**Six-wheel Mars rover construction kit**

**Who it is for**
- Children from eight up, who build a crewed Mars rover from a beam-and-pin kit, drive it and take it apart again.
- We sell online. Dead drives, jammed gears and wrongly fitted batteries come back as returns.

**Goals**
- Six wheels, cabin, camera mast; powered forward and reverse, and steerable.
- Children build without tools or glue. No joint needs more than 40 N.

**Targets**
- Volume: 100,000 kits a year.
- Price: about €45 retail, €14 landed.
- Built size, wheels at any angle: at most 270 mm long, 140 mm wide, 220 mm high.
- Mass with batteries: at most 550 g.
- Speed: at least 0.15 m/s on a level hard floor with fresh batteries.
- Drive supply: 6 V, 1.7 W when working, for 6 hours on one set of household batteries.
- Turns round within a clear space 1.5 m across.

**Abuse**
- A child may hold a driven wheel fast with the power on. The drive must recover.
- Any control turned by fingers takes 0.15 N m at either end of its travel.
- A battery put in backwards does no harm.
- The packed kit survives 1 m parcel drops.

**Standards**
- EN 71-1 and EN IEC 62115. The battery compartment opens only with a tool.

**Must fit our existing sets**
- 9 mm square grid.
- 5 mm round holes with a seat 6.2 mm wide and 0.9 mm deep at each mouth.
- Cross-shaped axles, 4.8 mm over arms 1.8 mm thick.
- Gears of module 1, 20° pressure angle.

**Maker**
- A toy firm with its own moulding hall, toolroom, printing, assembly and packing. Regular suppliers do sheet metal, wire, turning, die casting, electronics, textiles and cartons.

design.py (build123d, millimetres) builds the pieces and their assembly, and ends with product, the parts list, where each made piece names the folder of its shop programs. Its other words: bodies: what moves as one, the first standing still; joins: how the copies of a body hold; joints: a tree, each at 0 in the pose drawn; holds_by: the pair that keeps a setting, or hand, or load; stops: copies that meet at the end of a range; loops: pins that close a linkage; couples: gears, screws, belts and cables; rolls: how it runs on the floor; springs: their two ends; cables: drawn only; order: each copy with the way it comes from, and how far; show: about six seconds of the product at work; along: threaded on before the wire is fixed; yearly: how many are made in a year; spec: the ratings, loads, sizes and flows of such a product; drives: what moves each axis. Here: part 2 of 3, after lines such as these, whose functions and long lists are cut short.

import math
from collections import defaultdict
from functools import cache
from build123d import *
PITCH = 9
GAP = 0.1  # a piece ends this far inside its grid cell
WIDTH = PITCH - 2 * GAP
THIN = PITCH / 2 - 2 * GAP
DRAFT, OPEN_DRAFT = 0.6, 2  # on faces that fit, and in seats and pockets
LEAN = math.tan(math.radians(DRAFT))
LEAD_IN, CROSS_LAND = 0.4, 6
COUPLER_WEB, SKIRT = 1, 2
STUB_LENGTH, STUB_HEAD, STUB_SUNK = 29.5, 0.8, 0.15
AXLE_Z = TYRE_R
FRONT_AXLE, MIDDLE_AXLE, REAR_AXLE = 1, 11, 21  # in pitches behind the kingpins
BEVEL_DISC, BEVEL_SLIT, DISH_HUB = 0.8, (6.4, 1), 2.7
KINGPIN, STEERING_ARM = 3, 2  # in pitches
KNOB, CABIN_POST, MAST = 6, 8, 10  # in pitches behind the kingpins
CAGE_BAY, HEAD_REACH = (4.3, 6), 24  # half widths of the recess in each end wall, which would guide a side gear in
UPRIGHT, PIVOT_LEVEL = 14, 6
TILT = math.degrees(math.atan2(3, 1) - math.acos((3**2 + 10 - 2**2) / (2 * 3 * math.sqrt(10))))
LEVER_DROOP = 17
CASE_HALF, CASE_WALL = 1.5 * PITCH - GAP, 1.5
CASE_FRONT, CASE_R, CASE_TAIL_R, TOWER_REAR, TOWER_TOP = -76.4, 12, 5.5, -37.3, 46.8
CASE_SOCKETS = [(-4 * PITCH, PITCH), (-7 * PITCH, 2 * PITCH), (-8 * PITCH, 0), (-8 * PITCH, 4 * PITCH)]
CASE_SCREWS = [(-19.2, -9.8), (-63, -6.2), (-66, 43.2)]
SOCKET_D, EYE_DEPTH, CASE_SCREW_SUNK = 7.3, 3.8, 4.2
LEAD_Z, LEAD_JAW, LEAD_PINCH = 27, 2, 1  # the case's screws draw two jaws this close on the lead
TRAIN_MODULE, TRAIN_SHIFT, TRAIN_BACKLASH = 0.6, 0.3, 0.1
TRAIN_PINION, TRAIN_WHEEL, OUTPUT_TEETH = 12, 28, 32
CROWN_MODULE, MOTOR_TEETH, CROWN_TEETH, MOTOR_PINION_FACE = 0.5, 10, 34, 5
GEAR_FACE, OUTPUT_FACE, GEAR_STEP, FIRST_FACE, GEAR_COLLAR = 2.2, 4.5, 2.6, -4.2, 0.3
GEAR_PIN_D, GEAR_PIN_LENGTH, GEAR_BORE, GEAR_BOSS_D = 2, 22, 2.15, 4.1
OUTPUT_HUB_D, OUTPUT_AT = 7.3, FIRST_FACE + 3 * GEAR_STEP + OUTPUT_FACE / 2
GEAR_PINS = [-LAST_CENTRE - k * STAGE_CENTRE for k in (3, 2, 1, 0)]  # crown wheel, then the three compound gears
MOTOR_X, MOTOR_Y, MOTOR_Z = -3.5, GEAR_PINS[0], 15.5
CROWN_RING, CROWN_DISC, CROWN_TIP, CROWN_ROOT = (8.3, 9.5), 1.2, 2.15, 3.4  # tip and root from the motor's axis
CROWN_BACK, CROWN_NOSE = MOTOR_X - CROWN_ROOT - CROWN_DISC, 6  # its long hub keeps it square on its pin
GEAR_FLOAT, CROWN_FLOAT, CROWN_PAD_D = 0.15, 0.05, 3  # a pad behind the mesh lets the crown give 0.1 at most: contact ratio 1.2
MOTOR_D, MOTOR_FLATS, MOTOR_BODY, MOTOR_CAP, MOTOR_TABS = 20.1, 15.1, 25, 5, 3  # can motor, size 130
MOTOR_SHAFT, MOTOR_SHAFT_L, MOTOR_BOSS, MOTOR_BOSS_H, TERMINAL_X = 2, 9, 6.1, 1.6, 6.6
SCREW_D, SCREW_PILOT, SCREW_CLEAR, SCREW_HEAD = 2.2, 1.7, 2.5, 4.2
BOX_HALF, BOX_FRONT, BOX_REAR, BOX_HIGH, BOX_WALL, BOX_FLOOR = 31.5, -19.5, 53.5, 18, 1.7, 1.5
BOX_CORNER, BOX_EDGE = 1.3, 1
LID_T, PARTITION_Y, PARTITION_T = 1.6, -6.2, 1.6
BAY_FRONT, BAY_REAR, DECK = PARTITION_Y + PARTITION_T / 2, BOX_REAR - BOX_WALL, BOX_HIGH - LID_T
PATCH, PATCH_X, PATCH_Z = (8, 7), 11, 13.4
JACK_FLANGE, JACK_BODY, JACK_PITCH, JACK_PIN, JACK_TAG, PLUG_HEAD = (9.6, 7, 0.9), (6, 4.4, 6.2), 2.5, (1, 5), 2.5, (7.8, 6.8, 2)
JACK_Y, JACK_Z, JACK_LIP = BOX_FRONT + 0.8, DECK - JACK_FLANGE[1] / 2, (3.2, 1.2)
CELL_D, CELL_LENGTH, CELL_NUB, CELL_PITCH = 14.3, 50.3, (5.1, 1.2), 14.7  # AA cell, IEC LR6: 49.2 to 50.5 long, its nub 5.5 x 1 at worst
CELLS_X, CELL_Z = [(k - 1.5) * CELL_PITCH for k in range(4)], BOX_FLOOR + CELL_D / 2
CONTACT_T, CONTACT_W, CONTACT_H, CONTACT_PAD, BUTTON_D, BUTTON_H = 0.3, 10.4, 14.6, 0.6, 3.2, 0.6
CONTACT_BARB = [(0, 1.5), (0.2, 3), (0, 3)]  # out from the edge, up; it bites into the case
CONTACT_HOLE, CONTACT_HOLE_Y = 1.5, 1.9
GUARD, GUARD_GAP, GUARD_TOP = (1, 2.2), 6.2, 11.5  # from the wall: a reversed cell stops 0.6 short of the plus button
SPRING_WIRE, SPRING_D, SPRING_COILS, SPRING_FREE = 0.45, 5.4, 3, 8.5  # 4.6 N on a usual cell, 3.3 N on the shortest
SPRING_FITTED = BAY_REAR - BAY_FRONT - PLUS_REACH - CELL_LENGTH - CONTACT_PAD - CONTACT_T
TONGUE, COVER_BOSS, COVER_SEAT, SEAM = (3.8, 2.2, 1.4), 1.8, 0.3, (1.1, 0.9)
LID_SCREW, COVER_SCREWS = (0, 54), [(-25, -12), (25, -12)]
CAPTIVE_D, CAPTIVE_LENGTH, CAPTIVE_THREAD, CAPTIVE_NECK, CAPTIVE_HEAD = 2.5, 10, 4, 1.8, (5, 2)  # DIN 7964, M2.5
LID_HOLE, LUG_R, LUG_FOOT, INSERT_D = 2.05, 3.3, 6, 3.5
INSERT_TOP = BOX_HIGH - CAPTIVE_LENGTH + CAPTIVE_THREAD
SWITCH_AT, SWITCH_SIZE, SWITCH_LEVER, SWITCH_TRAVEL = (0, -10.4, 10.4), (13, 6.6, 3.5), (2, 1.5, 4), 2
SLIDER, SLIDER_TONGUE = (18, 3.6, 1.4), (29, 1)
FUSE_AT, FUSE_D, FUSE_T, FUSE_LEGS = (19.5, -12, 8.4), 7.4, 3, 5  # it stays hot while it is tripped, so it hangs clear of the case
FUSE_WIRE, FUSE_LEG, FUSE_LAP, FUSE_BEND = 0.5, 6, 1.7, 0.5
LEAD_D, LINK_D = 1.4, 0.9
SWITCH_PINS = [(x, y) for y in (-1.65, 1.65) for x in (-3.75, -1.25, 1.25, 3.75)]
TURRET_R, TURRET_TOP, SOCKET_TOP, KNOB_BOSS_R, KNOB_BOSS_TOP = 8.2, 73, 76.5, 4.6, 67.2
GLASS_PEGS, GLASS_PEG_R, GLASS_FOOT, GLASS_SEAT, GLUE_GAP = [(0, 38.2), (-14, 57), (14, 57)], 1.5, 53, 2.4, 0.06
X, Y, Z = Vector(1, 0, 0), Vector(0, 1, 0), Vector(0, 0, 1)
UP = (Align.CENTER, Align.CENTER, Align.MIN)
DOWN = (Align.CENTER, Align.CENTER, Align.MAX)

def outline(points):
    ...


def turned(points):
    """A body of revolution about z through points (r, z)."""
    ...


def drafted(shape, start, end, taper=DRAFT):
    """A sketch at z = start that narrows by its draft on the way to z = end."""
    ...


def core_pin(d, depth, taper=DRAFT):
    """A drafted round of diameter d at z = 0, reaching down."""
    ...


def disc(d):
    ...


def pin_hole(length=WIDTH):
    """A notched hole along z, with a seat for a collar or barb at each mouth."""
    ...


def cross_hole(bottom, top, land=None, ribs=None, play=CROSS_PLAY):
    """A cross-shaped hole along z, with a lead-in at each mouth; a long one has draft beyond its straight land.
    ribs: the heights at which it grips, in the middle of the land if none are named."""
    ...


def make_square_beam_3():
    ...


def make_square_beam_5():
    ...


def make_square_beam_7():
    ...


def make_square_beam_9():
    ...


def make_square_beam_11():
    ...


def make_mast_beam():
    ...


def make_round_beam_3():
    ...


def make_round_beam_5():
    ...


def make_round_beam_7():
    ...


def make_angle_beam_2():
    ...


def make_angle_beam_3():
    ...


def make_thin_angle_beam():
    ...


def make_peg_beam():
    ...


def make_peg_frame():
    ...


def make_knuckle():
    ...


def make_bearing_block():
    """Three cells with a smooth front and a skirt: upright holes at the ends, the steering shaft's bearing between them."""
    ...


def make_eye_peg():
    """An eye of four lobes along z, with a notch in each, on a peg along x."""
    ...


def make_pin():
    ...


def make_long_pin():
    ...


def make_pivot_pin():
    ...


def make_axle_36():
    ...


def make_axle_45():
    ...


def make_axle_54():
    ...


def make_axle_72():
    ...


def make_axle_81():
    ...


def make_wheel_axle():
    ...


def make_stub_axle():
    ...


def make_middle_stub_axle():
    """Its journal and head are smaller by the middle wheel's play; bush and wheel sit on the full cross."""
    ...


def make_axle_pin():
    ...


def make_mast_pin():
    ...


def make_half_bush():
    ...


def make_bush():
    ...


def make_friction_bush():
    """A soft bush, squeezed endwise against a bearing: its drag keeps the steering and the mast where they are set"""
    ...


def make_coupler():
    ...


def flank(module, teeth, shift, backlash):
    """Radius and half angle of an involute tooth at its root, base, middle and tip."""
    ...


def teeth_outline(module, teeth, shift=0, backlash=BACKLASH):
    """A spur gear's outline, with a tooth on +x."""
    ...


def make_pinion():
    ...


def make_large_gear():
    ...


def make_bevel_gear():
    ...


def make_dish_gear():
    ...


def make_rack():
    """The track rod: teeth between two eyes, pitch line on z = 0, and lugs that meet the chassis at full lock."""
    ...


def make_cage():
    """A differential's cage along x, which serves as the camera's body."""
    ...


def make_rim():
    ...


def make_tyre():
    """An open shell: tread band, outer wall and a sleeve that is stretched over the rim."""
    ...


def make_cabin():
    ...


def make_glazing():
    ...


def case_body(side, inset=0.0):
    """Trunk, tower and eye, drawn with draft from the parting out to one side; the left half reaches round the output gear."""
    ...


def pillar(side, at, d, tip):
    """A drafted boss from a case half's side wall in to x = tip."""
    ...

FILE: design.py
def gear_bosses(side):
    """A boss for each gear's pin, which ends just short of its hub; in the right half also the pad behind the crown's mesh."""
    faces = [FIRST_FACE + k * GEAR_STEP for k in range(3)]
    if side > 0:
        tips, pads = [x + GEAR_FLOAT for x in (CROWN_NOSE, *[face + GEAR_STEP + OUTPUT_FACE for face in faces])], []
    else:
        tips = [CROWN_BACK - CROWN_FLOAT, *[face - GEAR_COLLAR - GEAR_FLOAT for face in faces]]
        pads = [pillar(side, (MOTOR_Y, sum(CROWN_RING) / 2), CROWN_PAD_D, CROWN_BACK - GAP)]
    return [pillar(side, (y, 0), GEAR_BOSS_D, tip) for y, tip in zip(GEAR_PINS, tips)] + pads


@cache
def case_room(side):
    """The hollow of the right (-1) or left (1) case half, less its bosses and the motor's cradle."""
    inner, can_flat = CASE_HALF - CASE_WALL, MOTOR_X + side * (MOTOR_FLATS / 2 + 0.03)
    with BuildPart() as room:
        add(case_body(side, CASE_WALL))
        with Locations((0, CASE_FRONT, LEAD_Z)):
            Box(LEAD_D + GAP, 3 * CASE_WALL, 2 * LEAD_D + 0.4)
        with Locations((-side * 5, 0, 0)):
            Box(10, 200, 200)
        add([pillar(side, at, SOCKET_D, side * (CASE_HALF - WIDTH)) for at in CASE_SOCKETS], mode=Mode.SUBTRACT)
        add(pillar(side, (0, PITCH), SOCKET_D, side * (CASE_HALF - EYE_DEPTH - 1.2)), mode=Mode.SUBTRACT)
        add([pillar(side, at, 4.5, 0) for at in CASE_SCREWS], mode=Mode.SUBTRACT)
        if side > 0:
            add([pillar(side, at, 6.4, inner - CASE_SCREW_SUNK) for at in CASE_SCREWS], mode=Mode.SUBTRACT)
        add(gear_bosses(side), mode=Mode.SUBTRACT)
        with BuildSketch(Plane.YZ.offset(side * (inner + 0.2))):
            with Locations((CASE_FRONT + CASE_WALL, LEAD_Z)):
                Rectangle(2 * LEAD_JAW, 2 * LEAD_D + 1)
        extrude(amount=side * (LEAD_PINCH / 2 - inner - 0.2), taper=DRAFT, mode=Mode.SUBTRACT)  # a jaw of the lead's clamp
        with BuildSketch(Plane.YZ.offset(side * (inner + 0.2))):
            with Locations((MOTOR_Y, MOTOR_Z + 4), (MOTOR_Y, MOTOR_Z + 15)):
                Rectangle(10, 1.1)
        extrude(amount=can_flat - side * (inner + 0.2), taper=DRAFT, mode=Mode.SUBTRACT)  # ribs on the can's flats
        if side < 0:
            for z, width in ((MOTOR_Z - 0.65, 12), (MOTOR_Z + MOTOR_BODY + 0.65, 9.6)):  # forks that take the motor's two bosses
                with BuildPart(mode=Mode.SUBTRACT):
                    with BuildSketch(Plane.YZ.offset(side * (inner + 0.2))):
                        with Locations((MOTOR_Y, z)):
                            Rectangle(width, 1.3)
                    extrude(amount=inner - 0.5, taper=DRAFT)
                    with BuildSketch(Plane((MOTOR_X + 3, MOTOR_Y, z))):
                        SlotCenterToCenter(6, MOTOR_BOSS + 0.1)
                    extrude(amount=1, both=True, mode=Mode.SUBTRACT)
    return room.part


def case_bores(side):
    """Holes that open into a case half: blind ones that shut the gear pins in, and those of the screws."""
    pin_depth, screw_depth = GEAR_PIN_LENGTH / 2 + 0.2, CASE_HALF - CASE_WALL - 0.5
    start = -2 * side
    with BuildPart() as bores:
        with Locations(*[Location((start, y, 0), (0, -90 * side, 0)) for y in GEAR_PINS]):
            add(core_pin(GEAR_PIN_D + 0.02 + 2 * (pin_depth + 2) * LEAN, pin_depth + 2))
        with Locations(*[Location((0, *at), (0, -90 * side, 0)) for at in CASE_SCREWS]):
            add(core_pin((SCREW_CLEAR if side > 0 else SCREW_PILOT) + 0.1, screw_depth))
    return bores.part


@cache
def case_outside(side):
    with BuildPart() as body:
        add(case_body(side))
        if side < 0:
            with BuildSketch(Plane.YZ):
                Circle(CASE_R - 0.05)
            extrude(amount=-CASE_WALL)  # closes the left half's tail
        with Locations(*[Location((side * PITCH, *at), (0, 90, 0)) for at in CASE_SOCKETS]):
            add(pin_hole(), mode=Mode.SUBTRACT)
        with Locations(Location((side * CASE_HALF, 0, PITCH), (0, 90 * side, 0))):
            add(cross_hole(-2 * EYE_DEPTH, 0, ribs=()).split(Plane.XY.offset(1 - EYE_DEPTH)), mode=Mode.SUBTRACT)
        Cylinder(OUTPUT_HUB_D / 2 + 0.1, 2 * CASE_HALF, rotation=(0, 90, 0), mode=Mode.SUBTRACT)
        if side > 0:
            with Locations(*[Location((CASE_HALF, *at), (0, 90, 0)) for at in CASE_SCREWS]):
                add(core_pin(SCREW_HEAD + 0.4, CASE_SCREW_SUNK), mode=Mode.SUBTRACT)
    return body.part


def case_half(side):
    with BuildPart() as half:
        add(case_outside(side))
        add(gear_bosses(side))
        add(case_room(side), mode=Mode.SUBTRACT)
        add(case_bores(side), mode=Mode.SUBTRACT)
    return half.part


def make_motor_case_right():
    return case_half(-1)


def make_motor_case_left():
    return case_half(1)


def train_teeth(teeth, bottom, top):
    """A pinion with a tooth on +x, or a wheel with a gap there."""
    small = teeth == TRAIN_PINION
    with BuildPart() as gear:
        with BuildSketch(Plane.XY.offset(bottom)):
            add(teeth_outline(TRAIN_MODULE, teeth, TRAIN_SHIFT if small else -TRAIN_SHIFT, TRAIN_BACKLASH),
                rotation=0 if small else 180 / teeth)
        extrude(amount=top - bottom)
    return gear.part


def make_compound_gear():
    with BuildPart() as gear:
        add(train_teeth(TRAIN_WHEEL, 0, GEAR_FACE))
        add(train_teeth(TRAIN_PINION, GEAR_FACE, GEAR_STEP + OUTPUT_FACE))
        Cylinder(GEAR_BOSS_D / 2, GEAR_COLLAR, align=DOWN)
        Cylinder(GEAR_BORE / 2, 6 * GEAR_STEP, mode=Mode.SUBTRACT)
    return gear.part


def make_crown_gear():
    """Face teeth that roll on the motor's pinion: a rack at each radius, steeper toward the middle."""
    base, half = flank(CROWN_MODULE, MOTOR_TEETH, TRAIN_SHIFT, 0)[1]
    shoulder, nose = FIRST_FACE + GEAR_STEP - CROWN_BACK, CROWN_NOSE - CROWN_BACK

    def section(radius):
        rolling = radius * MOTOR_TEETH / CROWN_TEETH
        alpha = math.acos(base / rolling)
        at_pitch = rolling * (math.pi / MOTOR_TEETH - half + math.tan(alpha) - alpha) - TRAIN_BACKLASH / 2
        side = [(at_pitch + (h - rolling) * math.tan(alpha), CROWN_DISC + CROWN_ROOT - h) for h in (CROWN_ROOT + 0.05, CROWN_TIP)]
        return Wire.make_polygon([(radius, t, z) for t, z in side] + [(radius, -t, z) for t, z in reversed(side)])

    with BuildPart() as gear:
        Cylinder(CROWN_RING[1] + 0.2, CROWN_DISC, align=UP)
        with PolarLocations(0, CROWN_TEETH):
            add(Solid.make_loft([section(r) for r in CROWN_RING], ruled=True))
        add(train_teeth(TRAIN_PINION, CROWN_DISC, shoulder))
        add(drafted(disc(GEAR_BOSS_D + 0.4), shoulder, nose))
        Cylinder(GEAR_BORE / 2, nose, align=UP, mode=Mode.SUBTRACT)
    return gear.part


def make_output_gear():
    low, high, r, end = OUTPUT_AT - OUTPUT_FACE / 2, OUTPUT_AT + OUTPUT_FACE / 2, OUTPUT_HUB_D / 2, CASE_HALF - GAP
    seat = OUTPUT_AT - PITCH / 2, OUTPUT_AT + PITCH / 2
    with BuildPart() as gear:
        add(train_teeth(OUTPUT_TEETH, low, high))
        add(turned([(0, -end), (r - LEAD_IN, -end), (r - 0.12, LEAD_IN - end), (r + 0.08, low), (r + 0.08, high), (r, end - LEAD_IN),
                    (r - LEAD_IN, end), (0, end)]))
        add(turned([(4.6, high), (4.7, OUTPUT_AT + 0.2), (7.2, OUTPUT_AT + 0.2), (7.3, high)]), mode=Mode.SUBTRACT)
        add(cross_hole(-end, end, seat, ribs=()), mode=Mode.SUBTRACT)  # the axle slips through, and its bushes locate it
    return gear.part


def make_motor_pinion():
    with BuildPart() as gear:
        with BuildSketch():
            add(teeth_outline(CROWN_MODULE, MOTOR_TEETH, TRAIN_SHIFT, 0))  # the backlash is all in the crown
            Circle(MOTOR_SHAFT / 2 - 0.02, mode=Mode.SUBTRACT)  # the fit that the motor's maker asks for
        extrude(amount=MOTOR_PINION_FACE)
    return gear.part


def make_gear_pin():
    with BuildPart() as dowel:
        Cylinder(GEAR_PIN_D / 2, GEAR_PIN_LENGTH, align=UP)
        chamfer(dowel.edges().filter_by(GeomType.CIRCLE), 0.2)
    return dowel.part


def make_motor():
    with BuildPart() as motor:
        for top, length, less in ((0, MOTOR_BODY - MOTOR_CAP, 0), (MOTOR_CAP - MOTOR_BODY, MOTOR_CAP, 1)):  # can and end cap
            with BuildSketch(Plane.XY.offset(top)):
                Circle((MOTOR_D - less) / 2)
                Rectangle(MOTOR_D, MOTOR_FLATS - less, mode=Mode.INTERSECT)
            extrude(amount=-length)
        fillet(motor.faces().sort_by(Axis.Z)[-1].edges(), 0.9)
        Cylinder(MOTOR_BOSS / 2, MOTOR_BOSS_H, align=UP)
        Cylinder(MOTOR_SHAFT / 2 + 0.02, 2 * MOTOR_BOSS_H + 2, mode=Mode.SUBTRACT)
        with Locations((0, 0, -MOTOR_BODY)):
            Cylinder(MOTOR_BOSS / 2, MOTOR_TABS / 2, align=DOWN)
            with GridLocations(2 * TERMINAL_X, 1, 2, 1):
                Box(0.4, 2, MOTOR_TABS, align=DOWN)
    return motor.part


def make_motor_shaft():
    with BuildPart() as shaft:
        with Locations((0, 0, -MOTOR_BOSS_H - 0.9)):
            Cylinder(MOTOR_SHAFT / 2, MOTOR_SHAFT_L + MOTOR_BOSS_H + 0.9, align=UP)
        chamfer(shaft.edges().group_by(Axis.Z)[-1], 0.2)
    return shaft.part


def make_capacitor():
    """A ceramic disc lying flat, its legs spread to the motor's terminals."""
    with BuildPart() as part:
        with Locations((0, 6.5, 0)):
            Cylinder(2.2, 2)
        with BuildSketch():
            for way in (1, -1):
                add(outline([(way * x, y) for x, y in ((0.8, 5), (5.9, 2), (5.9, -0.5), (TERMINAL_X - 0.2, -0.5), (TERMINAL_X - 0.2, 2.3),
                                                       (1, 5.5))][::way]))
        extrude(amount=0.25, both=True)
    return part.part


def pan_screw(shank, head_d, head_h):
    """A pan head with a cross recess, on a shank of points (r, z)."""
    with BuildPart() as screw:
        add(turned([*shank, (head_d / 2, 0), (head_d / 2, head_h - 0.7), (head_d / 2 - 0.7, head_h), (0, head_h)]))
        with Locations((0, 0, head_h)):
            with PolarLocations(0, 2, angular_range=180):
                Box(head_d - 2, 0.5, head_h, mode=Mode.SUBTRACT)
    return screw.part


def tapping_screw(length):
    return pan_screw([(0, -length), (0.2, -length), (SCREW_D / 2, 1.8 - length), (SCREW_D / 2, 0)], SCREW_HEAD, 1.8)


# Battery box
def box_rib(shape, top):
    with BuildPart() as rib:
        with BuildSketch(Plane.XY.offset(BOX_FLOOR - 0.1)):
            add(shape)
        extrude(amount=top - BOX_FLOOR + 0.1, taper=DRAFT)
    return rib.part


def guard_post(place, y, way):
    """Two lips beside the cells' ends, on a stem where no contact bridges; the contacts slide down behind them.
    A cell's nub reaches between the lips to the plus button, and the flat end of a reversed cell doesn't."""
    (near, far), bridged = GUARD, place in ((0,) if way > 0 else (-1, 1))
    with BuildSketch() as post:
        with Locations((place * CELL_PITCH, y + way * (near + far) / 2)):
            Rectangle(CELL_PITCH - GUARD_GAP, far - near)
        if not bridged:
            with Locations((place * CELL_PITCH, y + way * near / 2)):
                Rectangle(CELL_PITCH - CONTACT_W, near + 1)
    return box_rib(post.sketch, GUARD_TOP)


@cache
def box_room():
    """The battery case's hollow, less its partition, posts, bosses and cradles."""
    inner, (sx, sy, sz), ends = BOX_HALF - BOX_WALL, SWITCH_AT, ((BAY_FRONT, 1), (BAY_REAR, -1))
    slot_deep, (lip_wide, lip_thick) = JACK_FLANGE[2] + GAP, JACK_LIP
    with BuildPart() as room:
        with BuildSketch(Plane.XY.offset(BOX_FLOOR)):
            with Locations((0, (BOX_FRONT + BOX_REAR) / 2)):
                RectangleRounded(2 * inner, BOX_REAR - BOX_FRONT - 2 * BOX_WALL, 0.4)
        extrude(amount=BOX_HIGH, taper=-DRAFT)
        with Locations((0, BOX_REAR, DECK)):
            Box(2 * inner, 10, 2 * LID_T, align=UP)  # the lid slides in over the rear wall
        with BuildPart(mode=Mode.SUBTRACT):
            add(box_rib(Pos(0, PARTITION_Y) * Face.make_rect(2 * inner + 1, PARTITION_T), DECK))
            with Locations(*[(way * CELL_PITCH, PARTITION_Y, DECK) for way in (1, -1)]):
                Box(TONGUE[0] + 0.4, 4, 2 * TONGUE[2] + 0.5, mode=Mode.SUBTRACT)
            with Locations(*[(x, PARTITION_Y, DECK) for x in CELLS_X[::3]]):
                Box(3, 4, 5.6, mode=Mode.SUBTRACT)  # wires to the end contacts
        add([guard_post(place, *end) for end in ends for place in range(-2, 3)], mode=Mode.SUBTRACT)
        add([box_rib(Pos(x, y) * Face.make_rect(3, 2 * CONTACT_PAD), GUARD_TOP) for y, _ in ends for x in CELLS_X], mode=Mode.SUBTRACT)
        with BuildSketch(Plane.XZ.offset(-6)):
            with Locations(*[(x * CELL_PITCH, BOX_FLOOR - 0.1) for x in (-1, 0, 1)]):
                add(outline([(-1.2, 0), (1.2, 0), (0.45, 4), (-0.45, 4)]))
        extrude(amount=-35, mode=Mode.SUBTRACT)  # ridges between the cells
        add(box_rib(Pos(0, BAY_REAR) * Face.make_rect(CELL_PITCH - CONTACT_W, 2 * GUARD[0]), DECK), mode=Mode.SUBTRACT)  # backs the lug
        add([box_rib(Pos(*at) * disc(4.6), DECK - COVER_BOSS) for at in COVER_SCREWS], mode=Mode.SUBTRACT)
        with BuildPart(mode=Mode.SUBTRACT):
            for way in (1, -1):
                add(box_rib(Pos(sx + way * 5.6, sy - 1.6) * Face.make_rect(1.3, 5.4), sz + 1.2))
                add(box_rib(Pos(sx + way * 6.6, sy - 0.4) * Face.make_rect(2.2, 1.3), sz + 1.2))
            with Locations(SWITCH_AT):
                Box(SWITCH_SIZE[0] + GAP, SWITCH_SIZE[1] + GAP, SWITCH_SIZE[2], align=UP, mode=Mode.SUBTRACT)
        for x in (-PATCH_X, PATCH_X):  # a socket's flange slides down between the wall and two lips
            for way in (1, -1):
                lip = Pos(x + way * (JACK_BODY[0] / 2 + GAP + lip_wide / 2), JACK_Y + (slot_deep + lip_thick) / 2)
                add(box_rib(lip * Face.make_rect(lip_wide, slot_deep + lip_thick), DECK - 1), mode=Mode.SUBTRACT)
            with BuildSketch(Plane.XY.offset(DECK - JACK_FLANGE[1])):
                with Locations((x, JACK_Y + slot_deep / 2)):
                    Rectangle(JACK_FLANGE[0] + GAP, slot_deep)
            extrude(amount=BOX_HIGH / 2, taper=-DRAFT)
        with Locations(*[(*at, DECK) for at in COVER_SCREWS]):
            add(core_pin(SCREW_PILOT + 0.1, DECK - BOX_FLOOR - 0.5))
        with Locations((*LID_SCREW, DECK)):
            add(core_pin(INSERT_D + 0.3, DECK - INSERT_TOP))  # the loosened screw's thread rises into this
        with Locations((*LID_SCREW, INSERT_TOP)):
            add(core_pin(INSERT_D, CAPTIVE_THREAD + 0.7))
    return room.part


def box_windows():
    with BuildPart() as holes:
        with Locations(*[(way * PATCH_X, JACK_Y, PATCH_Z) for way in (1, -1)]):
            Box(PATCH[0], BOX_WALL, PATCH[1], align=(Align.CENTER, Align.MAX, Align.CENTER))
    return holes.part


@cache
def box_outside():
    with BuildPart() as body:
        with BuildSketch() as plan:
            with Locations((0, (BOX_FRONT + BOX_REAR) / 2)):
                Rectangle(2 * BOX_HALF, BOX_REAR - BOX_FRONT)
            chamfer(plan.vertices(), BOX_CORNER)
        extrude(amount=BOX_HIGH, taper=-DRAFT)
        chamfer(body.faces().sort_by(Axis.Z)[0].edges(), BOX_EDGE)
        with Locations((0, PARTITION_Y, BOX_HIGH)):
            Box(3 * BOX_HALF, *SEAM, align=DOWN, mode=Mode.SUBTRACT)  # seam between lid and cover
        with Locations((*LID_SCREW, DECK)):
            add(core_pin(2 * LUG_R, DECK - LUG_FOOT))
    return body.part


def make_battery_case():
    with BuildPart() as case:
        add(box_outside())
        add(box_room(), mode=Mode.SUBTRACT)
        add(box_windows(), mode=Mode.SUBTRACT)
    return case.part


def make_battery_lid():
    """With its captive screw undone, it lifts at the rear and draws its two tongues out from under the cover."""
    (wide, long, thick), front = TONGUE, PARTITION_Y + 0.1
    with BuildPart() as lid:
        with Locations((0, (front + BOX_REAR) / 2, DECK)):
            Box(2 * (BOX_HALF - BOX_WALL - 0.1), BOX_REAR - front, LID_T, align=UP)
        with Locations(*[(way * CELL_PITCH, front, DECK) for way in (1, -1)]):
            Box(wide, 2 * long, thick, align=DOWN)
        with Locations((0, 40, BOX_HIGH)):
            with GridLocations(1, 2.5, 1, 4):
                Box(16, 1.2, 0.8, mode=Mode.SUBTRACT)  # thumb grip
        with Locations((*LID_SCREW, DECK)):
            Cylinder(LUG_R, LID_T, align=UP)
            Cylinder(LID_HOLE / 2, LID_T, align=UP, mode=Mode.SUBTRACT)  # the thread is driven through once; the waist stays in it
    return lid.part


def make_lid_screw():
    r, neck, tip, runout = CAPTIVE_D / 2, CAPTIVE_NECK / 2, -CAPTIVE_LENGTH, CAPTIVE_THREAD - CAPTIVE_LENGTH
    return pan_screw([(0, tip), (r, tip), (r, runout), (neck, runout), (neck, 0)], *CAPTIVE_HEAD)


def make_insert():
    with BuildPart() as insert:
        with BuildSketch():
            Circle(INSERT_D / 2)
            Circle(CAPTIVE_D / 2, mode=Mode.SUBTRACT)
        extrude(amount=-CAPTIVE_THREAD)
    return insert.part


def make_switch_cover():
    (sx, sy, sz), front, rear = SWITCH_AT, BOX_FRONT + BOX_WALL + 0.1, PARTITION_Y - 0.1
    with BuildPart() as cover:
        with BuildSketch(Plane.XY.offset(DECK)):
            with Locations((0, (front + rear) / 2)):
                RectangleRounded(2 * (BOX_HALF - BOX_WALL - 0.1), rear - front, 0.5)
            with Locations((-PATCH_X, JACK_Y + GAP), (PATCH_X, JACK_Y + GAP)):
                Rectangle(JACK_FLANGE[0] - GAP, 2, align=(Align.CENTER, Align.MIN))  # hold the sockets down
        extrude(amount=LID_T)
        with Locations(*[(*at, DECK) for at in COVER_SCREWS]):
            Cylinder(3.4, COVER_BOSS, align=DOWN)
            Cylinder(SCREW_CLEAR / 2, 4 * LID_T, mode=Mode.SUBTRACT)
            with Locations((0, 0, -COVER_SEAT)):
                Cylinder(SCREW_HEAD / 2 + 0.15, 2 * LID_T, align=UP, mode=Mode.SUBTRACT)
        with Locations((sx, sy, DECK)):
            with GridLocations(1, SLIDER[1] + 0.4 + 1.2, 1, 2):
                Box(SWITCH_SIZE[0] - 2, 1.2, DECK - sz - SWITCH_SIZE[2], align=DOWN)  # hold the switch down
            Box(SLIDER[0] + 2 * SWITCH_TRAVEL + 0.6, SLIDER[1] + 0.4, 4 * LID_T, mode=Mode.SUBTRACT)
    return cover.part


def make_slider():
    """It stands up through the cover, and a tongue at each end runs under it; z = 0 is the cover's top."""
    (long, wide, high), (tongue, thick) = SLIDER, SLIDER_TONGUE
    foot = -LID_T - 0.2 - thick
    with BuildPart() as slider:
        with BuildSketch(Plane.XY.offset(foot)):
            Rectangle(tongue, wide)
        extrude(amount=thick)
        with BuildSketch(Plane.XY.offset(foot + thick)):
            RectangleRounded(long, wide - 0.1, 1)
        extrude(amount=high - foot - thick, taper=DRAFT)
        chamfer(slider.faces().sort_by(Axis.Z)[-1].edges(), 0.5)
        with Locations((0, 0, high)):
            with GridLocations(3, 1, 5, 1):
                Box(1.2, wide - 2, 0.8, mode=Mode.SUBTRACT)  # finger grip
        with BuildSketch(Plane.XY.offset(foot)):
            Rectangle(SWITCH_LEVER[0] - 0.06, SWITCH_LEVER[1] - 0.06)
            with GridLocations(10, 1, 2, 1):
                Rectangle(5.2, wide - 2.6)
        extrude(amount=0.1 - foot, mode=Mode.SUBTRACT)
    return slider.part


def make_socket():
    """Its face is on z = 0; its contacts, which are live, lie sunk in two bores"""
    with BuildPart() as socket:
        Box(*JACK_FLANGE, align=DOWN)
        Box(*JACK_BODY, align=DOWN)
        with GridLocations(JACK_PITCH, 1, 2, 1):
            Cylinder(JACK_PIN[0] / 2 - 0.01, JACK_PIN[1] + 0.3, align=DOWN, mode=Mode.SUBTRACT)
            with Locations((0, 0, -JACK_BODY[2])):
                Box(0.5, 0.5, JACK_TAG, align=DOWN)
    return socket.part


def make_plug():
    """Its head, moulded on the lead, stands off the pins' middle and so enters the window one way only."""
    with BuildPart() as plug:
        with GridLocations(JACK_PITCH, 1, 2, 1):
            Cylinder(JACK_PIN[0] / 2, JACK_PIN[1], align=DOWN)
        chamfer(plug.edges().group_by(Axis.Z)[0], 0.25)
        with Locations((0, PATCH_Z - JACK_Z, 0)):
            Box(*PLUG_HEAD, align=UP)
    return plug.part


def contact(cells):
    """A plate that stands on its edge at y = 0, with a button toward +z for each cell: it meets a nub, or centres a spring."""
    half = (CONTACT_W + (cells - 1) * CELL_PITCH) / 2
    with BuildPart() as plate:
        with BuildSketch():
            with Locations((0, CONTACT_H / 2)):
                Rectangle(2 * half, CONTACT_H)
            add([outline([(way * (half + u), v) for u, v in CONTACT_BARB][::way]) for way in (1, -1)])
            with Locations((0, CONTACT_HOLE_Y)):
                Circle(CONTACT_HOLE / 2, mode=Mode.SUBTRACT)
        extrude(amount=CONTACT_T)
        for z, mode in ((CONTACT_T, Mode.ADD), (0, Mode.SUBTRACT)):
            with Locations((0, CELL_D / 2, z)):
                with GridLocations(CELL_PITCH, 1, cells, 1):
                    Cone(BUTTON_D / 2 + BUTTON_H, BUTTON_D / 2, BUTTON_H, align=UP, mode=mode)
    return plate.part


def make_end_contact():
    return contact(1)


def make_bridge_contact():
    return contact(2)

def make_contact_spring():
    with BuildPart() as spring:
        with BuildSketch():
            Circle(SPRING_D / 2)
            Circle(SPRING_D / 2 - SPRING_WIRE, mode=Mode.SUBTRACT)
        extrude(amount=SPRING_FITTED)
    return spring.part


def make_cell():
    with BuildPart() as cell_body:
        Cylinder(CELL_D / 2, CELL_LENGTH - CELL_NUB[1], align=UP)
        chamfer(cell_body.edges().filter_by(GeomType.CIRCLE), 0.4)
        Cylinder(CELL_NUB[0] / 2, CELL_LENGTH, align=UP)
    return cell_body.part


def make_switch():
    with BuildPart() as body:
        Box(*SWITCH_SIZE, align=UP)
        with Locations((0, 0, SWITCH_SIZE[2])):
            Box(SWITCH_LEVER[0] + 2 * SWITCH_TRAVEL + 0.1, SWITCH_LEVER[1] + 0.2, 2, mode=Mode.SUBTRACT)
        with Locations(*SWITCH_PINS):
            Box(0.6, 0.4, 3.2, align=DOWN)
    return body.part


def make_switch_lever():
    with BuildPart() as lever:
        with Locations((0, 0, SWITCH_SIZE[2] - 0.95)):
            Box(*SWITCH_LEVER[:2], SWITCH_LEVER[2] + 0.95, align=UP)
    return lever.part


def make_fuse():
    """A radial resettable fuse, legs up. The rear leg is formed to pass the partition's notch and lie on the plus contact's back."""
    r, root = FUSE_WIRE / 2, Y * FUSE_LEGS / 2
    tab = Vector(CELLS_X[3] - FUSE_AT[0], BAY_FRONT + CONTACT_PAD - r - FUSE_AT[1], FUSE_LEG)
    with BuildPart() as fuse:
        with BuildLine():
            FilletPolyline(root, root + Z * FUSE_LEG, tab - Y * 2 * PARTITION_T, tab, tab + Z * FUSE_LAP, radius=FUSE_BEND)
        with BuildSketch(Plane(root)):
            Circle(r)
        sweep()
        with Locations(-root):
            Cylinder(r, FUSE_LEG, align=UP)
        Cylinder(FUSE_D / 2, FUSE_T, rotation=(0, 90, 0))
    return fuse.part


# The build, step by step. The left side mirrors the right
PLACES, HOLES, PEGS, JOINS, SPRINGS = defaultdict(list), [], [], [], []
TILTED = Plane((0, UPRIGHT * PITCH, AXLE_Z + PIVOT_LEVEL * PITCH), X, Z.rotate(Axis.X, -TILT))
BACK, RISE = TILTED.y_dir, TILTED.z_dir
BOX = TILTED.offset(1.5 * PITCH - GAP + GLUE_GAP)  # its floor is glued on two beams


def cell(across, along, level):
    return Vector(across * PITCH, along * PITCH, AXLE_Z + level * PITCH)


def tilted(across, back, rise):
    return TILTED.from_local_coords((across * PITCH, back * PITCH, rise * PITCH))


def in_box(x, y, z):
    return BOX.from_local_coords((x, y, z))


def in_motor_unit(x, y, z):
    return cell(0, REAR_AXLE, 0) + Vector(x, y, z)


def place(piece, origin, x_dir=X, z_dir=Z):
    PLACES[piece].append(Location(Plane(origin, x_dir, z_dir)))
    return f"{piece}-{len(PLACES[piece])}"


def square(piece, first, run, bore, holes):
    copy = place(piece, first, run, bore)
    HOLES.extend((copy, first + run * PITCH * k, run.cross(bore) if k % 2 else bore) for k in range(holes))
    return copy


def flat(piece, first, run, holes, arm=1):
    """A beam whose holes all lie along x."""
    copy = place(piece, first, run, X)
    HOLES.extend((copy, first + run * PITCH * k, X) for k in range(holes))
    HOLES.extend((copy, first + X.cross(run) * PITCH * k, X) for k in range(1, arm))
    return copy


def pegged(copy, root, way, cells=1):
    """A peg snaps into the last cell that it reaches; a beam on the way there is shut in behind that one."""
    PEGS.append((copy, root + way * PITCH * (cells - 0.5), way))
    return copy


def pinned(piece, collar, way, behind=1, ahead=1):
    barbs = Z if abs(way.Z) < 0.5 else X
    return pegged(pegged(place(piece, collar, way, barbs.cross(way)), collar, way, ahead), collar, -way, behind)


def peg_frame(piece, first, run, sides):
    copy = flat(piece, first, run, 3)
    for end in (0, 2):
        for way in [X.cross(run) * side for side in sides]:
            pegged(copy, first + run * PITCH * end + way * PITCH / 2, way)
    return copy


def eye_peg(centre, way, bore):
    copy = place("Eye peg", centre, way, bore)
    HOLES.append((copy, centre, bore))
    return pegged(copy, centre + way * PITCH / 2, way)


def joined(copy, on, how="press"):
    JOINS.append([copy, on, how])
    return copy


def put(copies, way=None, travel=30, **more):
    step = {"put": [copies] if isinstance(copies, str) else list(copies), **more}
    return {**step, "from": list(way), "travel": travel} if way else step


def group(name, steps, way=None, travel=30, **more):
    return [{"group": name, "steps": steps}, put("@" + name, way, travel, **more)]


def copies_of(steps):
    return [c for step in steps for c in (copies_of(step["steps"]) if "steps" in step else step["put"]) if c[0] != "@"]


def side_name(side):
    return "left" if side > 0 else "right"


def motor_unit():
    halves = [place(f"Motor case {side_name(side)}", in_motor_unit(0, 0, 0)) for side in (-1, 1)]
    HOLES.extend((half, in_motor_unit(side * PITCH, *at), X) for half, side in zip(halves, (-1, 1)) for at in CASE_SOCKETS)
    face = in_motor_unit(MOTOR_X, MOTOR_Y, MOTOR_Z)
    motor, shaft = place("Motor", face, Y, -Z), place("Motor shaft", face, Y, -Z)
    pinion = joined(place("Motor pinion", face - Z * (MOTOR_SHAFT_L - 0.3)), shaft)
    capacitor = joined(place("Capacitor", face + Z * (MOTOR_BODY + MOTOR_TABS - 1.3), -Y), motor, "solder")
    gear_pins = [place("Gear pin", in_motor_unit(-GEAR_PIN_LENGTH / 2, y, 0), Y, X) for y in GEAR_PINS]
    gears = [place("Crown gear", in_motor_unit(CROWN_BACK, GEAR_PINS[0], 0), Y, X),
             *[place("Compound gear", in_motor_unit(FIRST_FACE + k * GEAR_STEP, y, 0), Y, X) for k, y in enumerate(GEAR_PINS[1:])],
             place("Output gear", in_motor_unit(0, 0, 0), Y, X)]
    screws = [place("Case screw", in_motor_unit(CASE_HALF - CASE_SCREW_SUNK, *at), Y, X) for at in CASE_SCREWS]
    return [put(halves[0]), put(gear_pins, X), put(gears[0], X),
            *group("motor", [put([motor, shaft]), put(pinion, -Z), put(capacitor, Z)], X, 40),
            *[put(gear, X, 40) for gear in gears[1:]], put(halves[1], X), put(screws, X)]


def stub_axle(s, along):
    piece = "Middle stub axle" if along == MIDDLE_AXLE else "Stub axle"
    return place(piece, cell(2.5 * s, along, 0) + X * s * STUB_SUNK, X * s)


STUBS = {(s, along): stub_axle(s, along) for along in (FRONT_AXLE, MIDDLE_AXLE) for s in (-1, 1)}


def side_frame(s):
    out = X * s
    stack = [put(square("Square beam 5", cell(2 * s, 3, 1), Y, X, 5)),
             put(peg_frame("Peg frame", cell(2 * s, 4, 2), Y, (1, -1)), Z),
             put(square("Square beam 9", cell(2 * s, 2, 3), Y, Z, 9), Z),
             put([pinned("Red pin", cell(2.5 * s, 7, 1), out), pinned("Blue pin", cell(2.5 * s, 6, 2), out)], out),
             put(flat("White angle beam", cell(3 * s, 7, 2), -Y, 3, 3), out)]
    spine = square("Square beam 11", cell(2 * s, 5, 0), Y, X, 11)
    outer_pins = [pinned("Long red pin", cell(2.5 * s, 7, 0), -out, 1, 2), pinned("Black pin", cell(2.5 * s, 9, 0), out),
                  pinned("Long blue pin", cell(2.5 * s, 13, 0), -out, 1, 2), pinned("Red pin", cell(2.5 * s, 15, 0), out)]
    carrier = [put(flat("White beam 5", cell(3 * s, 9, 0), Y, 5)), put(STUBS[s, MIDDLE_AXLE], -out, 40)]
    outer = [*group(f"{side_name(s)} carrier", carrier, out), put(flat("Rail", cell(3 * s, 15, 0), Y, 7), out)]
    inner_pins = [pinned("Red pin", cell(1.5 * s, 5, 0), out), pinned("Blue pin", cell(2.5 * s, 16, 0), out),
                  pinned("Red pin", cell(2.5 * s, 17, 0), out)]
    inner = [square("Square beam 9", cell(s, -1, 0), Y, X, 9), flat("Corner beam", cell(2 * s, 17, 0), Z, 2, 2)]
    return [put(spine), put(outer_pins, out), *outer, *group(f"{side_name(s)} stack", stack, out), put(inner_pins, -out), put(inner, -out),
            put(pinned("Black pin", cell(1.5 * s, 17, 1), out), -out)]


def upright_frame(s):
    out, pivot = X * s, cell(2.5 * s, UPRIGHT, PIVOT_LEVEL)
    upright = [put(flat("Upright", cell(3 * s, UPRIGHT, 0), Z, 7)),
               put([pinned("Long black pin", cell(2.5 * s, UPRIGHT, 2), -out, 1, 2), pinned("Black pin", cell(2.5 * s, UPRIGHT, 4), out),
                    pinned("Pivot pin", pivot, out, 2, 2) if s > 0 else pinned("Long black pin", pivot, -out, 1, 2)], -out),
               put(flat("Grey angle beam", cell(2 * s, UPRIGHT, 4), -Y, 3, 3), -out),
               put(pinned("Black pin", cell(1.5 * s, UPRIGHT - 1, 4), out), -out),
               put(peg_frame("Peg beam", tilted(2 * s, 0, 0), BACK, (1,)), -out, 40),
               put(pinned("Black pin", tilted(2.5 * s, 2, 0), out), out)]
    return group(f"{side_name(s)} upright", upright, out, 50)


def box_brace(s):
    """Two thin angle beams on the box's rail, and the link that ties their foot to the upright."""
    out, foot, base = X * s, tilted(4 * s, 3, -1), cell(4 * s, UPRIGHT, 3)
    steps = [put([pinned("Red pin", tilted(2.5 * s, back, 1), out) for back in (1, 3)], out),
             put(flat("White thin angle beam", tilted(2.75 * s, 3, 1), -BACK, 3, 3), out),
             put(flat("Grey thin angle beam", tilted(3.25 * s, 3, 1), -BACK, 3, 3), out),
             put([pinned("Black pin", end - out * PITCH / 2, out) for end in (foot, base)], out),
             put(flat("White beam 3", base, (foot - base).normalized(), 3), out)]
    if s > 0:  # an ornament, which its snug pin keeps at this angle
        joined("Pivot pin-1", "Upright-2")
        steps.append(put(joined(square("Grey beam 3", cell(4, UPRIGHT, PIVOT_LEVEL), -Y.rotate(Axis.X, LEVER_DROOP), X, 3), "Pivot pin-1"),
                         out))
    return steps


def steering_shaft():
    shaft = place("Axle 54", cell(0, -0.5, 2), Y, Z)
    return [put(shaft),
            put(joined(place("Pinion", cell(0, STEERING_ARM, 2), Z, Y), shaft), -Y, 40),
            put(joined(place("Friction bush", cell(0, 1, 2), Z, Y), shaft), -Y),
            put(square("Square beam 3", cell(-1, 0, 2), X, Z, 3), -Y),
            put(square("Bearing block", cell(-1, 3, 2), X, Z, 3), Y),
            put(square("Square beam 3", cell(-1, 4, 2), X, Z, 3), Y),  # a bearing close behind the bevel gear
            put(joined(place("Half bush", cell(0, 4.75, 2), Z, Y), shaft), Y),  # takes that gear's thrust
            put(joined(place("Bevel gear", cell(0, KNOB - 1, 2), Z, Y), shaft), Y)]


def knob_shaft():
    """It runs in two beams right under its bevel gear, and in the cabin's roof, which takes the thrust through bushes"""
    shaft, levels = place("Axle 81", cell(0, KNOB, -0.5), Z, X + Y), (2, 1)
    bearings = [place("White beam 3", cell(-1, KNOB, level)) for level in levels]
    HOLES.extend((bearing, cell(s, KNOB, level), Z) for bearing, level in zip(bearings, levels) for s in (-1, 1))
    return [put(shaft),
            put(joined(place("Bevel gear", cell(0, KNOB, 3), X + Y, -Z), shaft), -Z, 50),
            *[put(joined(place("Bush", cell(0, KNOB, level), X + Y), shaft), Z, 50) for level in (3.5, 4.5, 5.5)],
            *[put(bearing, -Z) for bearing in bearings],
            put(joined(place("Bush", cell(0, KNOB, 0), X + Y), shaft), -Z)]


def mast():
    foot = cell(0, MAST, -0.5)
    lower = foot + Z * (PITCH + COUPLER_WEB / 2)
    upper = lower + Z * (8 * PITCH + COUPLER_WEB)
    gear_at = upper + Z * (COUPLER_WEB / 2 + 4 * PITCH - WIDTH / 2)
    first = gear_at + Z * PITCH
    top = first + Z * 4 * PITCH
    head = top - Y * HEAD_REACH
    spigot, pole = joined(place("Mast pin", foot, Z, X), FLOOR_BEAM, "snap"), place("Axle 72", lower + Z * COUPLER_WEB / 2, Z, X)
    neck = place("White axle", upper + Z * COUPLER_WEB / 2, Z, X)
    couplers = [joined(place("Coupler", at), on) for at, on in ((lower, spigot), (upper, pole))]
    joined(pole, couplers[0])
    joined(neck, couplers[1])
    gear = joined(place("Large gear", gear_at), neck)
    HOLES.extend((gear, gear_at + Y * way * PITCH, Z) for way in (1, -1))
    beam, cage = square("Mast beam", first, Z, Y, 5), place("Cage", head, X, -Y)
    arm = joined(place("Axle 45", top - Y * (1.5 * PITCH), Y, Z), beam)
    cross_axle = joined(place("Axle 54", head - X * 3 * PITCH), cage)
    camera = [put(cage), put(cross_axle, X, 60),
              *[put(joined(place(piece, head + X * s * at, Z, X * s), cross_axle), X * s)
                for piece, at in (("Pinion", 2 * PITCH), ("Bevel gear", 3 * PITCH - THIN)) for s in (-1, 1)]]
    joined(cage, arm)
    head_steps = [put(beam), put(pinned("Long blue pin", first + Y * PITCH / 2, -Y, 1, 2), Y),
                  *[put(eye_peg(first + Y * way * PITCH, -Z, Y), Y * way) for way in (1, -1)],
                  put(gear, -Z), put(arm, Y, 60),
                  put(joined(place("Bevel gear", top + Y * (PITCH / 2 + GAP), Z, Y), arm), Y, 40),
                  put(joined(place("Dish gear", top - Y * (PITCH / 2 + GAP + DISH_HUB), X, -Y), arm), -Y),
                  *group("camera", camera, -Y)]
    brake = [joined(place(piece, cell(0, MAST, level)), pole) for piece, level in (("Bush", 2.1), ("Friction bush", 3.05))]
    return ([put(spigot, Z, 90), put(couplers[0], Z, 90), put(pole, Z), *[put(piece, Z, 70) for piece in brake]],
            [put(couplers[1], Z), put(neck, Z), *group("head", head_steps, Z)])


def cabin():
    shell = place("Cabin", cell(0, 0, 0))
    dowels = [joined(pegged(place("Axle pin", cell(2 * s, CABIN_POST, 3.5), Z, X), cell(2 * s, CABIN_POST, 3.5), -Z), shell)
              for s in (-1, 1)]
    glazing = joined(place("Glazing", cell(0, 0, 0)), shell, "glue")
    steps = [put(dowels, Z), *group("cab", [put(shell), put(glazing, -Z, 50)], Z, 70)]
    backs = cell(0, KNOB, 0) + Z * (SOCKET_TOP - THIN - 2 * GAP)
    return steps, [place("Bevel gear", backs + Z * way * 2 * GAP, X + Y, Z * way) for way in (-1, 1)]


def battery_box():
    def inside(piece, *at):
        return place(piece, in_box(*at), X, RISE)

    case = inside("Battery case", 0, 0, 0)
    rails = [joined(square("Square beam 5", tilted(2 * s, 0, 1), BACK, RISE, 5), case, "glue") for s in (-1, 1)]
    steps, cells = [put(case), put(rails, -RISE), put(joined(inside("Insert", *LID_SCREW, INSERT_TOP), case), RISE)], []
    plates = [("End contact", CELLS_X[0], 1), *[("Bridge contact", k * CELL_PITCH, -1 if k else 1) for k in (-1, 0, 1)]]
    for x, (piece, middle, way) in zip(CELLS_X, plates):  # each cell, and the contact with the spring at its minus end
        y, along = (BAY_FRONT if way > 0 else BAY_REAR) + way * CONTACT_PAD, BACK * way
        plate, seat = joined(place(piece, in_box(middle, y, BOX_FLOOR), -X * way, along), case), in_box(x, y + way * CONTACT_T, CELL_Z)
        spring = joined(place("Contact spring", seat, X, along), plate, "solder")
        SPRINGS.append({"copy": spring, "from": ["frame", list(seat)], "to": ["frame", list(seat + along * SPRING_FITTED)]})
        cells.append(place("Cell", seat + along * SPRING_FITTED, X, along))
        steps += group(f"sprung contact {len(cells)}", [put(plate), put(spring, along)], RISE)
    plus = joined(place("End contact", in_box(CELLS_X[3], BAY_FRONT + CONTACT_PAD, BOX_FLOOR), -X, BACK), case)
    switch, lever = inside("Switch", *SWITCH_AT), inside("Switch lever", *SWITCH_AT)
    fuse = joined(inside("Fuse", *FUSE_AT), plus, "solder")
    sockets = [place("Socket", in_box(x, JACK_Y, JACK_Z), X, -BACK) for x in (-PATCH_X, PATCH_X)]
    slider = joined(inside("Slider", *SWITCH_AT[:2], BOX_HIGH), lever)
    steps += group("fused contact", [put(plus), put(fuse, -BACK)], RISE)
    return [*steps, put([switch, lever], RISE), put(sockets, RISE), put(slider, RISE),
            put(inside("Switch cover", 0, 0, 0), RISE), put([inside("Box screw", *at, DECK - COVER_SEAT) for at in COVER_SCREWS], RISE),
            put(cells, RISE), put(inside("Battery lid", 0, 0, 0), path=[list(BACK * 3), list(RISE * 30)]),
            put(inside("Lid screw", *LID_SCREW, BOX_HIGH), RISE)]


def wheel(s, along, on):
    at = cell(4 * s, along, 0) - X * s * GAP
    rim = joined(place("Rim", at, -Y, X * s), on)
    tyre = joined(place("Tyre", at, -Y, X * s), rim, "snap")
    return [put(joined(place("Half bush", cell(3.75 * s, along, 0), Y, X), on), X * s),
            *group(f"{side_name(s)} wheel {along}", [put(rim), put(tyre, X * s)], X * s, 40)]


ORDER = group("motor unit", motor_unit())
ORDER += group("right side", side_frame(-1), -X, 50)
ORDER += [put(pinned("Long blue pin", cell(-0.5, -1, 0), X, 1, 2), X, 40), put(flat("White beam 3", cell(0, -1, 0), Z, 3), X, 40)]
ORDER += group("left side", side_frame(1), X, 50)
ORDER += upright_frame(-1) + upright_frame(1)
ORDER += [put([pinned("Red pin", cell(2 * s, MAST, -0.5), Z) for s in (-1, 1)], -Z)]
FLOOR_BEAM = square("Square beam 5", cell(-2, MAST, -1), X, Z, 5)
RACK = place("Rack", cell(0, STEERING_ARM, 1))
ORDER += [put(FLOOR_BEAM, -Z), put(RACK, path=[[0, 0, 3], [-80, 0, 0]]),
          put([pinned("Long blue pin", cell(s, 0, 0.5), Z, 1, 2) for s in (-1, 1)]
              + [pinned("Long black pin", cell(s, 4, 0.5), Z, 1, 2) for s in (-1, 1)], Z, 50)]
FRONT_BEAM = square("Square beam 7", cell(-KINGPIN, 0, 1), X, Z, 7)
KNUCKLES = [place("Knuckle", cell(KINGPIN * s, 0, 0), Y, X) for s in (-1, 1)]
ORDER += [put([FRONT_BEAM, square("Square beam 3", cell(-1, 4, 1), X, Z, 3)], Z, 50)]
WHEELS = {at: wheel(*at, stub) for at, stub in STUBS.items()}
joined(KNUCKLES[0], FRONT_BEAM, "snap")
for s, knuckle in zip((-1, 1), KNUCKLES):
    joined(knuckle, RACK, "snap")
    ORDER += [*group(f"{side_name(s)} knuckle", [put(knuckle), put(STUBS[s, FRONT_AXLE], -X * s, 40)], -Z), *WHEELS[s, FRONT_AXLE]]
STEERING, KNOB_SHAFT, (MAST_FOOT, MAST_TOP), (CAB, KNOB_GEARS) = steering_shaft(), knob_shaft(), mast(), cabin()
MAST_GUIDE = square("Square beam 5", cell(-2, MAST, 4), X, Z, 5)
ORDER += group("steering shaft", STEERING, Z, 50)
for s in (-1, 1):
    ORDER += [put(eye_peg(cell(s, 3, 3), X * s, Z), path=[[-s * (PITCH - GAP), 0, 0], [0, 0, 40]])]
ORDER += [put([pinned("Long red pin", cell(s, 3, 3.5), -Z, 1, 2) for s in (-1, 1)], Z),
          put([pinned("Long red pin", cell(s, KNOB, 0.5), Z, 1, 2) for s in (-1, 1)]
              + [pinned("Red pin", cell(2 * s, MAST, 3.5), Z) for s in (-1, 1)], Z, 50),
          *group("knob shaft", KNOB_SHAFT, Z, 50), *MAST_FOOT, put(MAST_GUIDE, Z, 60), *CAB,
          *[put(joined(gear, copies_of(KNOB_SHAFT)[0]), Z) for gear in KNOB_GEARS],
          *group("battery box", battery_box(), RISE, 40), *box_brace(-1), *box_brace(1),
          put(joined(place("Plug", in_box(-PATCH_X, JACK_Y, JACK_Z), X, -BACK), "Socket-1"), -BACK), *MAST_TOP]
DRIVE_AXLE = place("Wheel axle", cell(0, REAR_AXLE, 0) - X * (2.5 * PITCH + STUB_LENGTH))
DRIVE = [*[put(joined(place("Bush", cell(2 * s, REAR_AXLE, 0), Y, X), DRIVE_AXLE), Y) for s in (-1, 1)], put(DRIVE_AXLE, -X, 110),
         *wheel(-1, REAR_AXLE, DRIVE_AXLE), *wheel(1, REAR_AXLE, DRIVE_AXLE)]
ORDER += WHEELS[-1, MIDDLE_AXLE] + WHEELS[1, MIDDLE_AXLE] + DRIVE
SEQUENCE = copies_of(ORDER)
JOINS += [[*sorted((pin_copy, beam_copy), key=SEQUENCE.index, reverse=True), "snap" if (centre - at).dot(way) > -1 else "press"]
          for pin_copy, at, way in PEGS for beam_copy, centre, bore in HOLES
          if (at - centre).length < PITCH / 3 and abs(way.dot(bore)) > 0.99]
JOINS = [list(join) for join in dict.fromkeys(map(tuple, JOINS))]


def along_wire(points):
    """A cable's points on the frame, each with the way that it runs there."""
    ways = [(points[min(k + 1, len(points) - 1)] - points[max(k - 1, 0)]).normalized() for k in range(len(points))]
    return [["frame", list(p), list(w)] for p, w in zip(points, ways)]


def switch_pin(number):
    return in_box(SWITCH_AT[0] + SWITCH_PINS[number][0], SWITCH_AT[1] + SWITCH_PINS[number][1], SWITCH_AT[2] - 2.8)


def fuse_leg():
    return in_box(FUSE_AT[0], FUSE_AT[1] - FUSE_LEGS / 2, FUSE_AT[2] + FUSE_LEG - 0.3)


def contact_tab(x):
    return in_box(x, BAY_FRONT + CONTACT_PAD, BOX_FLOOR + CONTACT_H - 1.5)


def hook_up(first, corners, last):
    return along_wire([first, *[in_box(*corner) for corner in corners], last])


def socket_wire(side, pole):
    """From the switch to a socket's tag: the red pole (1) passes behind the switch's cradle, the black one before it."""
    x, y = side * PATCH_X + pole * JACK_PITCH / 2, JACK_Y + JACK_BODY[2] + JACK_TAG - 0.3
    start = SWITCH_PINS[1][0]
    if pole > 0:
        corners = [(start + side * 0.8, -8.5, 5.9), (side * 5.6, -8.2, 5), (side * 8.8, -8.9, 5.6)]
    else:
        corners = [(start + side * 0.8, -14, 7.3), (side * 5.6, -15.6, 7), (side * 8.8, -14.6, 7)]
    return hook_up(switch_pin(5 if pole > 0 else 1), [*corners, (x, y + pole * 0.2 - 0.2, 9.5)], in_box(x, y, JACK_Z))


def lead(pole):
    """One core of the motor's lead: from the plug down behind the cabin, through the clamp and over the end cap to a terminal."""
    x, back, z = -PATCH_X + pole * JACK_PITCH / 2, JACK_Y - PLUG_HEAD[2], LEAD_Z + pole * LEAD_D / 2
    top = MOTOR_Z + MOTOR_BODY + MOTOR_TABS - 0.2
    slack = [(x, back, PATCH_Z), (x, back - 2, PATCH_Z - 0.5), (x, back - 4.5, PATCH_Z - 5), (x + 0.5, back - 2, -8),
             (x + 2, back + 4, -26)]
    clamp = [(pole - 2, CASE_FRONT - 8 + pole * 0.4, z + 8), (pole * 0.4 - 0.3, CASE_FRONT - 6 + pole * 0.5, z + 1.6),
             *[(0, CASE_FRONT + along, z) for along in (-1.5, 2, 5)]]
    inside = [(pole * 0.5, CASE_FRONT + 9.5, z + 2), (pole, MOTOR_Y - 13, top - 6), (pole, MOTOR_Y - 10.5, top - 0.3),
              *[(1.5, MOTOR_Y + 1, top + 0.6)] * (pole > 0), (MOTOR_X, MOTOR_Y + pole * TERMINAL_X, top)]
    return along_wire([*[in_box(*p) for p in slack], *[in_motor_unit(*p) for p in clamp + inside]])


def copies(piece, shape):
    return [at * shape for at in PLACES[piece]]


if __name__ == "__main__":
    assembly = Compound(children=[
        *copies("Square beam 3", make_square_beam_3()),  # Square beam 3
        *copies("Grey beam 3", make_square_beam_3()),  # Grey beam 3
        *copies("Square beam 5", make_square_beam_5()),  # Square beam 5
        *copies("Square beam 7", make_square_beam_7()),  # Square beam 7
        *copies("Square beam 9", make_square_beam_9()),  # Square beam 9
        *copies("Square beam 11", make_square_beam_11()),  # Square beam 11
        *copies("Mast beam", make_mast_beam()),  # Mast beam
        *copies("White beam 3", make_round_beam_3()),  # White beam 3
        *copies("White beam 5", make_round_beam_5()),  # White beam 5
        *copies("Upright", make_round_beam_7()),  # Upright
        *copies("Rail", make_round_beam_7()),  # Rail
        *copies("Corner beam", make_angle_beam_2()),  # Corner beam
        *copies("White angle beam", make_angle_beam_3()),  # White angle beam
        *copies("Grey angle beam", make_angle_beam_3()),  # Grey angle beam
        *copies("White thin angle beam", make_thin_angle_beam()),  # White thin angle beam
        *copies("Grey thin angle beam", make_thin_angle_beam()),  # Grey thin angle beam
        *copies("Peg beam", make_peg_beam()),  # Peg beam
        *copies("Peg frame", make_peg_frame()),  # Peg frame
        *copies("Knuckle", make_knuckle()),  # Knuckle
        *copies("Bearing block", make_bearing_block()),  # Bearing block
        *copies("Eye peg", make_eye_peg()),  # Eye peg
        *copies("Red pin", make_pin()),  # Red pin
        *copies("Blue pin", make_pin()),  # Blue pin
        *copies("Black pin", make_pin()),  # Black pin
        *copies("Long red pin", make_long_pin()),  # Long red pin
        *copies("Long blue pin", make_long_pin()),  # Long blue pin
        *copies("Long black pin", make_long_pin()),  # Long black pin
        *copies("Pivot pin", make_pivot_pin()),  # Pivot pin
        *copies("Axle pin", make_axle_pin()),  # Axle pin
        *copies("Mast pin", make_mast_pin()),  # Mast pin
        *copies("White axle", make_axle_36()),  # White axle
        *copies("Axle 45", make_axle_45()),  # Axle 45
        *copies("Axle 54", make_axle_54()),  # Axle 54
        *copies("Axle 72", make_axle_72()),  # Axle 72
        *copies("Axle 81", make_axle_81()),  # Axle 81
        *copies("Wheel axle", make_wheel_axle()),  # Wheel axle
        *copies("Stub axle", make_stub_axle()),  # Stub axle
        *copies("Middle stub axle", make_middle_stub_axle()),  # Middle stub axle
        *copies("Half bush", make_half_bush()),  # Half bush
        *copies("Bush", make_bush()),  # Bush
        *copies("Friction bush", make_friction_bush()),  # Friction bush
        *copies("Coupler", make_coupler()),  # Coupler
        *copies("Pinion", make_pinion()),  # Pinion
        *copies("Large gear", make_large_gear()),  # Large gear
        *copies("Bevel gear", make_bevel_gear()),  # Bevel gear
        *copies("Dish gear", make_dish_gear()),  # Dish gear
        *copies("Rack", make_rack()),  # Rack
        *copies("Cage", make_cage()),  # Cage
        *copies("Rim", make_rim()),  # Rim
        *copies("Tyre", make_tyre()),  # Tyre
        *copies("Cabin", make_cabin()),  # Cabin
        *copies("Glazing", make_glazing()),  # Glazing
        *copies("Motor case right", make_motor_case_right()),  # Motor case right
        *copies("Motor case left", make_motor_case_left()),  # Motor case left
        *copies("Motor pinion", make_motor_pinion()),  # Motor pinion
        *copies("Crown gear", make_crown_gear()),  # Crown gear
        *copies("Compound gear", make_compound_gear()),  # Compound gear
        *copies("Output gear", make_output_gear()),  # Output gear
        *copies("Battery case", make_battery_case()),  # Battery case
        *copies("Battery lid", make_battery_lid()),  # Battery lid
        *copies("Switch cover", make_switch_cover()),  # Switch cover
        *copies("Slider", make_slider()),  # Slider
        *copies("End contact", make_end_contact()),  # End contact
        *copies("Bridge contact", make_bridge_contact()),  # Bridge contact
        *copies("Contact spring", make_contact_spring()),  # Contact spring
        *copies("Motor", make_motor()),  # Motor
        *copies("Motor shaft", make_motor_shaft()),  # Motor shaft
        *copies("Capacitor", make_capacitor()),  # Capacitor
        *copies("Socket", make_socket()),  # Socket
        *copies("Plug", make_plug()),  # Plug
        *copies("Gear pin", make_gear_pin()),  # Gear pin
        *copies("Case screw", tapping_screw(16)),  # Case screw
        *copies("Box screw", tapping_screw(9.5)),  # Box screw
        *copies("Lid screw", make_lid_screw()),  # Lid screw
        *copies("Insert", make_insert()),  # Insert
        *copies("Cell", make_cell()),  # Cell
        *copies("Switch", make_switch()),  # Switch
        *copies("Switch lever", make_switch_lever()),  # Switch lever
        *copies("Fuse", make_fuse()),  # Fuse
    ])

ABS, POM, PA6, FILLED, PC, TPE = "ABS", "acetal (POM)", "PA6", "PA6-GF30", "PC", "TPE"
STRIP, WIRE = "steel DC01", "spring steel"
WHITE, BLACK, GREY, PALE, SLATE = "#f4f4f4 plastic", "#262628 plastic", "#454e58 plastic", "#b3becc plastic", "#535e69 plastic"
RED, BLUE, YELLOW, TREAD, IVORY = "#ee4218 plastic", "#4058c4 plastic", "#ffc10a plastic", "#2e2e30 rubber", "#e6e6e4 plastic"
AMBER, ORANGE, NICKEL, SOFT = "#ffa400 clear plastic", "#ff7800 clear plastic", "nickel", "#b3becc rubber"
